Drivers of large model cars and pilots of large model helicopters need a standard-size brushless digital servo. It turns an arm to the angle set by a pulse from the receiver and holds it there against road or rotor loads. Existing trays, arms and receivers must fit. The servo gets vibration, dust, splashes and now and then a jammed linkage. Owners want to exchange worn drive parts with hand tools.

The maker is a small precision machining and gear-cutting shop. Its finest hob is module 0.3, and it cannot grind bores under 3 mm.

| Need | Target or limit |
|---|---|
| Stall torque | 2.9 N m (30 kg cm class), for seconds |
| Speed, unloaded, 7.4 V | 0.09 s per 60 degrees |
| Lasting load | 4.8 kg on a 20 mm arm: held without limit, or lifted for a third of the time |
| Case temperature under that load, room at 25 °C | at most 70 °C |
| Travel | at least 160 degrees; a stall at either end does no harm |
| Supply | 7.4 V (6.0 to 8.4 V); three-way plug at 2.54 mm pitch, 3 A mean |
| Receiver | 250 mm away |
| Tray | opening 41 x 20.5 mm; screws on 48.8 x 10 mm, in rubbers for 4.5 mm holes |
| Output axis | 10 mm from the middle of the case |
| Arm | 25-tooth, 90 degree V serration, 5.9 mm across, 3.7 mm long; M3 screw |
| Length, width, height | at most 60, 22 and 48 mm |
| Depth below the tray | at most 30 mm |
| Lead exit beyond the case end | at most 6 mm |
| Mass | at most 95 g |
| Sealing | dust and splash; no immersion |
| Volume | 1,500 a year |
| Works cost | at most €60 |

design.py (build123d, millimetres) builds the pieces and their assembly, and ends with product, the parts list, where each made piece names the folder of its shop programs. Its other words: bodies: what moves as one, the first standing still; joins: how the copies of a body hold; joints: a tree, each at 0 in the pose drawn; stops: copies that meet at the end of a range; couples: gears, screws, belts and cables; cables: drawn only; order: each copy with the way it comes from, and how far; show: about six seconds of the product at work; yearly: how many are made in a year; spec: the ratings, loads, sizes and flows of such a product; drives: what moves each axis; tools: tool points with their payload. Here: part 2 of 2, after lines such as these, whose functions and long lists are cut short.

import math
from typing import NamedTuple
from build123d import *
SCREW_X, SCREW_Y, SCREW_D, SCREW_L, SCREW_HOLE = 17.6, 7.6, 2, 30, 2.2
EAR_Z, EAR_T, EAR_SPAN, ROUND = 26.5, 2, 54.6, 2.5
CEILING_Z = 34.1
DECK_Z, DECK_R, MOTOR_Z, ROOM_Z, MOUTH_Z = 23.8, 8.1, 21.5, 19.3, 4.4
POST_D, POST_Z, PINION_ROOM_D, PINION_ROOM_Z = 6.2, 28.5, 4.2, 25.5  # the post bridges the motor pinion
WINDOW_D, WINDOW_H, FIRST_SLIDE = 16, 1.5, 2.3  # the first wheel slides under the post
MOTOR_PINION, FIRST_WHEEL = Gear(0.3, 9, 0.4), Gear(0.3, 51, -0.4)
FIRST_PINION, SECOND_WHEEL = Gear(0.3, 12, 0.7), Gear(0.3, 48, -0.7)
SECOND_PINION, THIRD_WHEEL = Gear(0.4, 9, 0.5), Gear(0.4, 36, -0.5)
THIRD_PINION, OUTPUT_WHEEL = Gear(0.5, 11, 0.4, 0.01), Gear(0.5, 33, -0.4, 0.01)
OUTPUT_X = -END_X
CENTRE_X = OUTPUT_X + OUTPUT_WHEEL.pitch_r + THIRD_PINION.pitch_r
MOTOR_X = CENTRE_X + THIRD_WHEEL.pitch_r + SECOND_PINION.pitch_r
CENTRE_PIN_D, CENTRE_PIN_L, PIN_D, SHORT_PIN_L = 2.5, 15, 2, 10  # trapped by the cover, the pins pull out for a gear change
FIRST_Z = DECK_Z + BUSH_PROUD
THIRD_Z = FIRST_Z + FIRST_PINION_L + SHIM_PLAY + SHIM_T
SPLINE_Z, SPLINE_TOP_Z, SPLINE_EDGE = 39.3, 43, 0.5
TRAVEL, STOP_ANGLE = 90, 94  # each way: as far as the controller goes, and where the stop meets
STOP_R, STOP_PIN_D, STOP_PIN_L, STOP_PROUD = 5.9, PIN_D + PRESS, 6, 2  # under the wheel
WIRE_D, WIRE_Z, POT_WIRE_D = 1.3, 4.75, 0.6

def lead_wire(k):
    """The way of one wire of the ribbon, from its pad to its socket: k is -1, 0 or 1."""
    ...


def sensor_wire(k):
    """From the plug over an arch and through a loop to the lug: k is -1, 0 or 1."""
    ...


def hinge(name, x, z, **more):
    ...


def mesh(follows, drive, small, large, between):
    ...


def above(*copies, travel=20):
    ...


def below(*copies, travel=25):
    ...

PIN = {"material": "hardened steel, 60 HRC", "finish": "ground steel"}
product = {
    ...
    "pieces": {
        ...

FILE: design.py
        "Short pin": {"bought": f"hardened dowel pin {PIN_D} m6 x {SHORT_PIN_L}, ISO 8734", **PIN, "grams": 0.24},
        "Stop pin": {"bought": f"hardened oversize dowel pin {STOP_PIN_D:g} x {STOP_PIN_L}, ground", **PIN, "grams": 0.15},
        "Shim": {"bought": "shim washer 2.6 x 4 x 0.1", "material": "phosphor bronze", "finish": "bronze"},
        "Case screw": {"bought": "ISO4762 M2x30", "finish": "blackened steel"},
        "Small screw": {"bought": "ISO7045 M1.6x4"},
        "Shaft seal": {"bought": "ORING 6x1", "material": "rubber NBR", "finish": "black rubber"},
        "Case seal": {"bought": "O-ring 30 x 0.5, NBR 70", "material": "rubber NBR", "finish": "black rubber", "grams": 0.03},
        "Plug": {"bought": "JR servo plug for 7.4 V DC power and signal, 3 sockets at 2.54 mm, on a 22 AWG supply lead of 300 mm",
                 "material": "PA6", "finish": "black plastic", "grams": 0.5},
    },
    "bodies": {
        "case": ["Middle case-1", "Shaft bush-1"],
        "output": ["Output gear-1", "Stop pin-1", "Upper bearing inner ring-1", "Sensor coupler-1", "Potentiometer rotor-1"],
        "third gear": ["Third wheel-1", "Third pinion-1"],
        "second gear": ["Second wheel-1", "Second pinion-1"],
        "first gear": ["First wheel-1", "First pinion-1"],
        "rotor": ["Motor rotor-1", "Motor pinion-1"],
    },
    "joins": [
        ["Third pinion-1", "Third wheel-1", "press"], ["Second pinion-1", "Second wheel-1", "press"], ["First pinion-1", "First wheel-1", "press"],
        ["Motor rotor-1", "Motor pinion-1", "press"], ["Stop pin-1", "Output gear-1", "press"],
        ["Pin bush-1", "Middle case-1", "press"], ["Upper pin bush-1", "Gear cover-1", "press"], ["Small pin bush-1", "Gear cover-1", "press"],
        ["Sensor coupler-1", "Output gear-1", "press"], ["Sensor coupler-1", "Potentiometer rotor-1", "press"],  # on crush ribs, by finger
        ["Sensor socket-1", "Main board-1", "solder"], ["Sensor plug-1", "Sensor socket-1", "press"],  # the plug holds by friction
        ["Motor Hall board-1", "Main board-1", "solder"], ["Insulating pad-1", "Bottom cover-1", "glue"],
    ],
    "joints": [
        hinge("output", OUTPUT_X, CEILING_Z, range=[-STOP_ANGLE, STOP_ANGLE]),
        hinge("third gear", CENTRE_X, THIRD_Z), hinge("second gear", MOTOR_X, POST_Z),
        hinge("first gear", CENTRE_X, FIRST_Z), hinge("rotor", MOTOR_X, MOTOR_Z),
    ],
    "stops": [{"joint": "output", "at": end, "between": ["Stop pin-1", "Middle case-1"]} for end in (-STOP_ANGLE, STOP_ANGLE)],
    "couples": [
        mesh("third gear", "output", THIRD_PINION, OUTPUT_WHEEL, ["Third pinion-1", "Output gear-1"]),
        mesh("second gear", "third gear", SECOND_PINION, THIRD_WHEEL, ["Second pinion-1", "Third wheel-1"]),
        mesh("first gear", "second gear", FIRST_PINION, SECOND_WHEEL, ["First pinion-1", "Second wheel-1"]),
        mesh("rotor", "first gear", MOTOR_PINION, FIRST_WHEEL, ["Motor pinion-1", "First wheel-1"]),
    ],
    # 30200 rpm / 272 gives 60 degrees in 0.09 s. The motor gives 2.3 mN m an ampere, and the greased train passes 0.74 of it (0.6 when worn).
    # The current limit is trimmed to 2.9 N m at the final test: 6.4 A in the winding with the shaft bush's friction (8 at most), 17 W, a mean of 2.3 A through the plug.
    # The case sheds 1 W for 11 K. Holding the rated torque takes 1.5 A and 1.4 W with the winding warm: 40 C in a room of 25.
    # Lifting it takes 2.2 A and 2.7 W, and at full speed 4.2 W more in gears and iron: 60 C if it does so for a third of the time.
    # Harder use brings the winding to 90 C, where its thermistor makes the controller cut the current back.
    "drives": [{"joint": "output", "by": ["Motor stator-1", "Motor rotor-1"], "rated": 0.95, "peak": 2.9, "speed": 667, "brake": False}],
    "tools": [{"on": "Output gear-1", "at": [OUTPUT_X, 0, SPLINE_TOP_Z], "payload_kg": 4.8}],
    # Rails: VBAT, 7.4 V (6 to 8.4), up to 8 A for the milliseconds of a start, from the receiver by the red and brown wires; +3V3, 30 mA, from the regulator.
    # Motor: three half bridges on the main board, by three pins. Its shunt, through an amplifier (0.3 V an ampere), feeds the controller's
    # analogue input and its comparator, which ends each pulse at the limit. Hall switches and thermistor: +3V3 and four inputs, by six pins.
    # Potentiometer: +3V3 and an analogue input, by three wires and a keyed plug. Command: the yellow wire. There is no brake, fan or stop button.
    # The controller's program closes the loop and sets the limits of travel, winding current, supply (a mean of 3 A), voltage and temperature;
    # it is not part of this design
    "cables": [{"d": WIRE_D, "finish": f"{colour} plastic", "through": lead_wire(k)} for k, colour in ((-1, "#4a2622"), (0, "#b5121b"), (1, "#e8c040"))]
    + [{"d": POT_WIRE_D, "finish": f"{colour} plastic", "through": sensor_wire(k)} for k, colour in ((-1, "black"), (0, "white"), (1, "red"))],
    "order": [
        # Screws take thread lock, the motor's seat heat paste, and teeth, pins, bearings and seals MoS2 grease; none is listed
        {"put": ["Middle case-1"]},
        above("Pin bush-1"),
        above("Shaft bush-1"),
        {"group": "motor", "steps": [{"put": ["Motor stator-1", "Motor rotor-1", "Motor Hall board-1"]}, above("Motor pinion-1", travel=5)]},
        below("@motor"),
        above("Small screw-1", "Small screw-2"),
        {"group": "first gear", "steps": [{"put": ["First wheel-1"]}, above("First pinion-1", travel=5)]},
        {"put": ["@first gear"], "path": [[-FIRST_SLIDE, 0, 0], [0, 0, 15]]},
        above("Centre pin-1", "Short pin-1"),
        {"group": "second gear", "steps": [{"put": ["Second wheel-1"]}, above("Second pinion-1", travel=5)]},
        above("@second gear"),
        above("Shim-1"),
        {"group": "output gear", "steps": [{"put": ["Output gear-1"]}, below("Stop pin-1")]},
        above("@output gear"),
        {"group": "third gear", "steps": [{"put": ["Third wheel-1"]}, below("Third pinion-1", travel=5)]},
        above("@third gear"),
        # Bearing and shaft seal go on the shaft before the cover, so the ring is free and in sight as it passes the spline.
        above("Upper bearing outer ring-1", "Upper bearing inner ring-1"),
        above("Shaft seal-1"),
        above("Case seal-1"),
        {"group": "cover", "steps": [{"put": ["Gear cover-1"]}, below("Upper pin bush-1", "Small pin bush-1")]},
        above("@cover"),
        # Tang and flat each fit one way, which puts the potentiometer at mid track with the output at neutral.
        below("Sensor coupler-1"),
        below("Potentiometer body-1", "Potentiometer rotor-1"),
        below("Small screw-3", "Small screw-4"),
        # The sensor is plugged in while the board lies beside the case; the board is screwed down before the motor's pins are soldered.
        # Lead, plug and grommet come in with the board, to which the wires are soldered first; they are listed apart
        below("Cable grommet-1", travel=6),
        {"group": "board", "steps": [{"put": ["Main board-1"]}, above("Sensor socket-1", travel=5), above("Sensor plug-1", travel=5)]},
        below("@board", travel=12),
        below("Small screw-5", "Small screw-6", travel=8),
        {"group": "bottom", "steps": [{"put": ["Bottom cover-1"]}, above("Insulating pad-1", "Case seal-2", travel=5)]},
        below("@bottom", travel=6),
        below("Case screw-1", "Case screw-2", "Case screw-3", "Case screw-4", travel=SCREW_L + 3),
        above("Plug-1", travel=10),
    ],
    "show": [{"move": {"output": angle}, "seconds": seconds} for angle, seconds in ((TRAVEL, 1.2), (-TRAVEL, 2), (45, 1.2), (-45, 0.9), (0, 0.7))],
    "spec": {"grams": 90,
             "volts": 7.4, "size": [EAR_SPAN, None, SPLINE_TOP_Z], "mates": [["Output gear-1", "M3"]], "loads": [{"joint": "output", "newton_metres": 2.9}]},
}
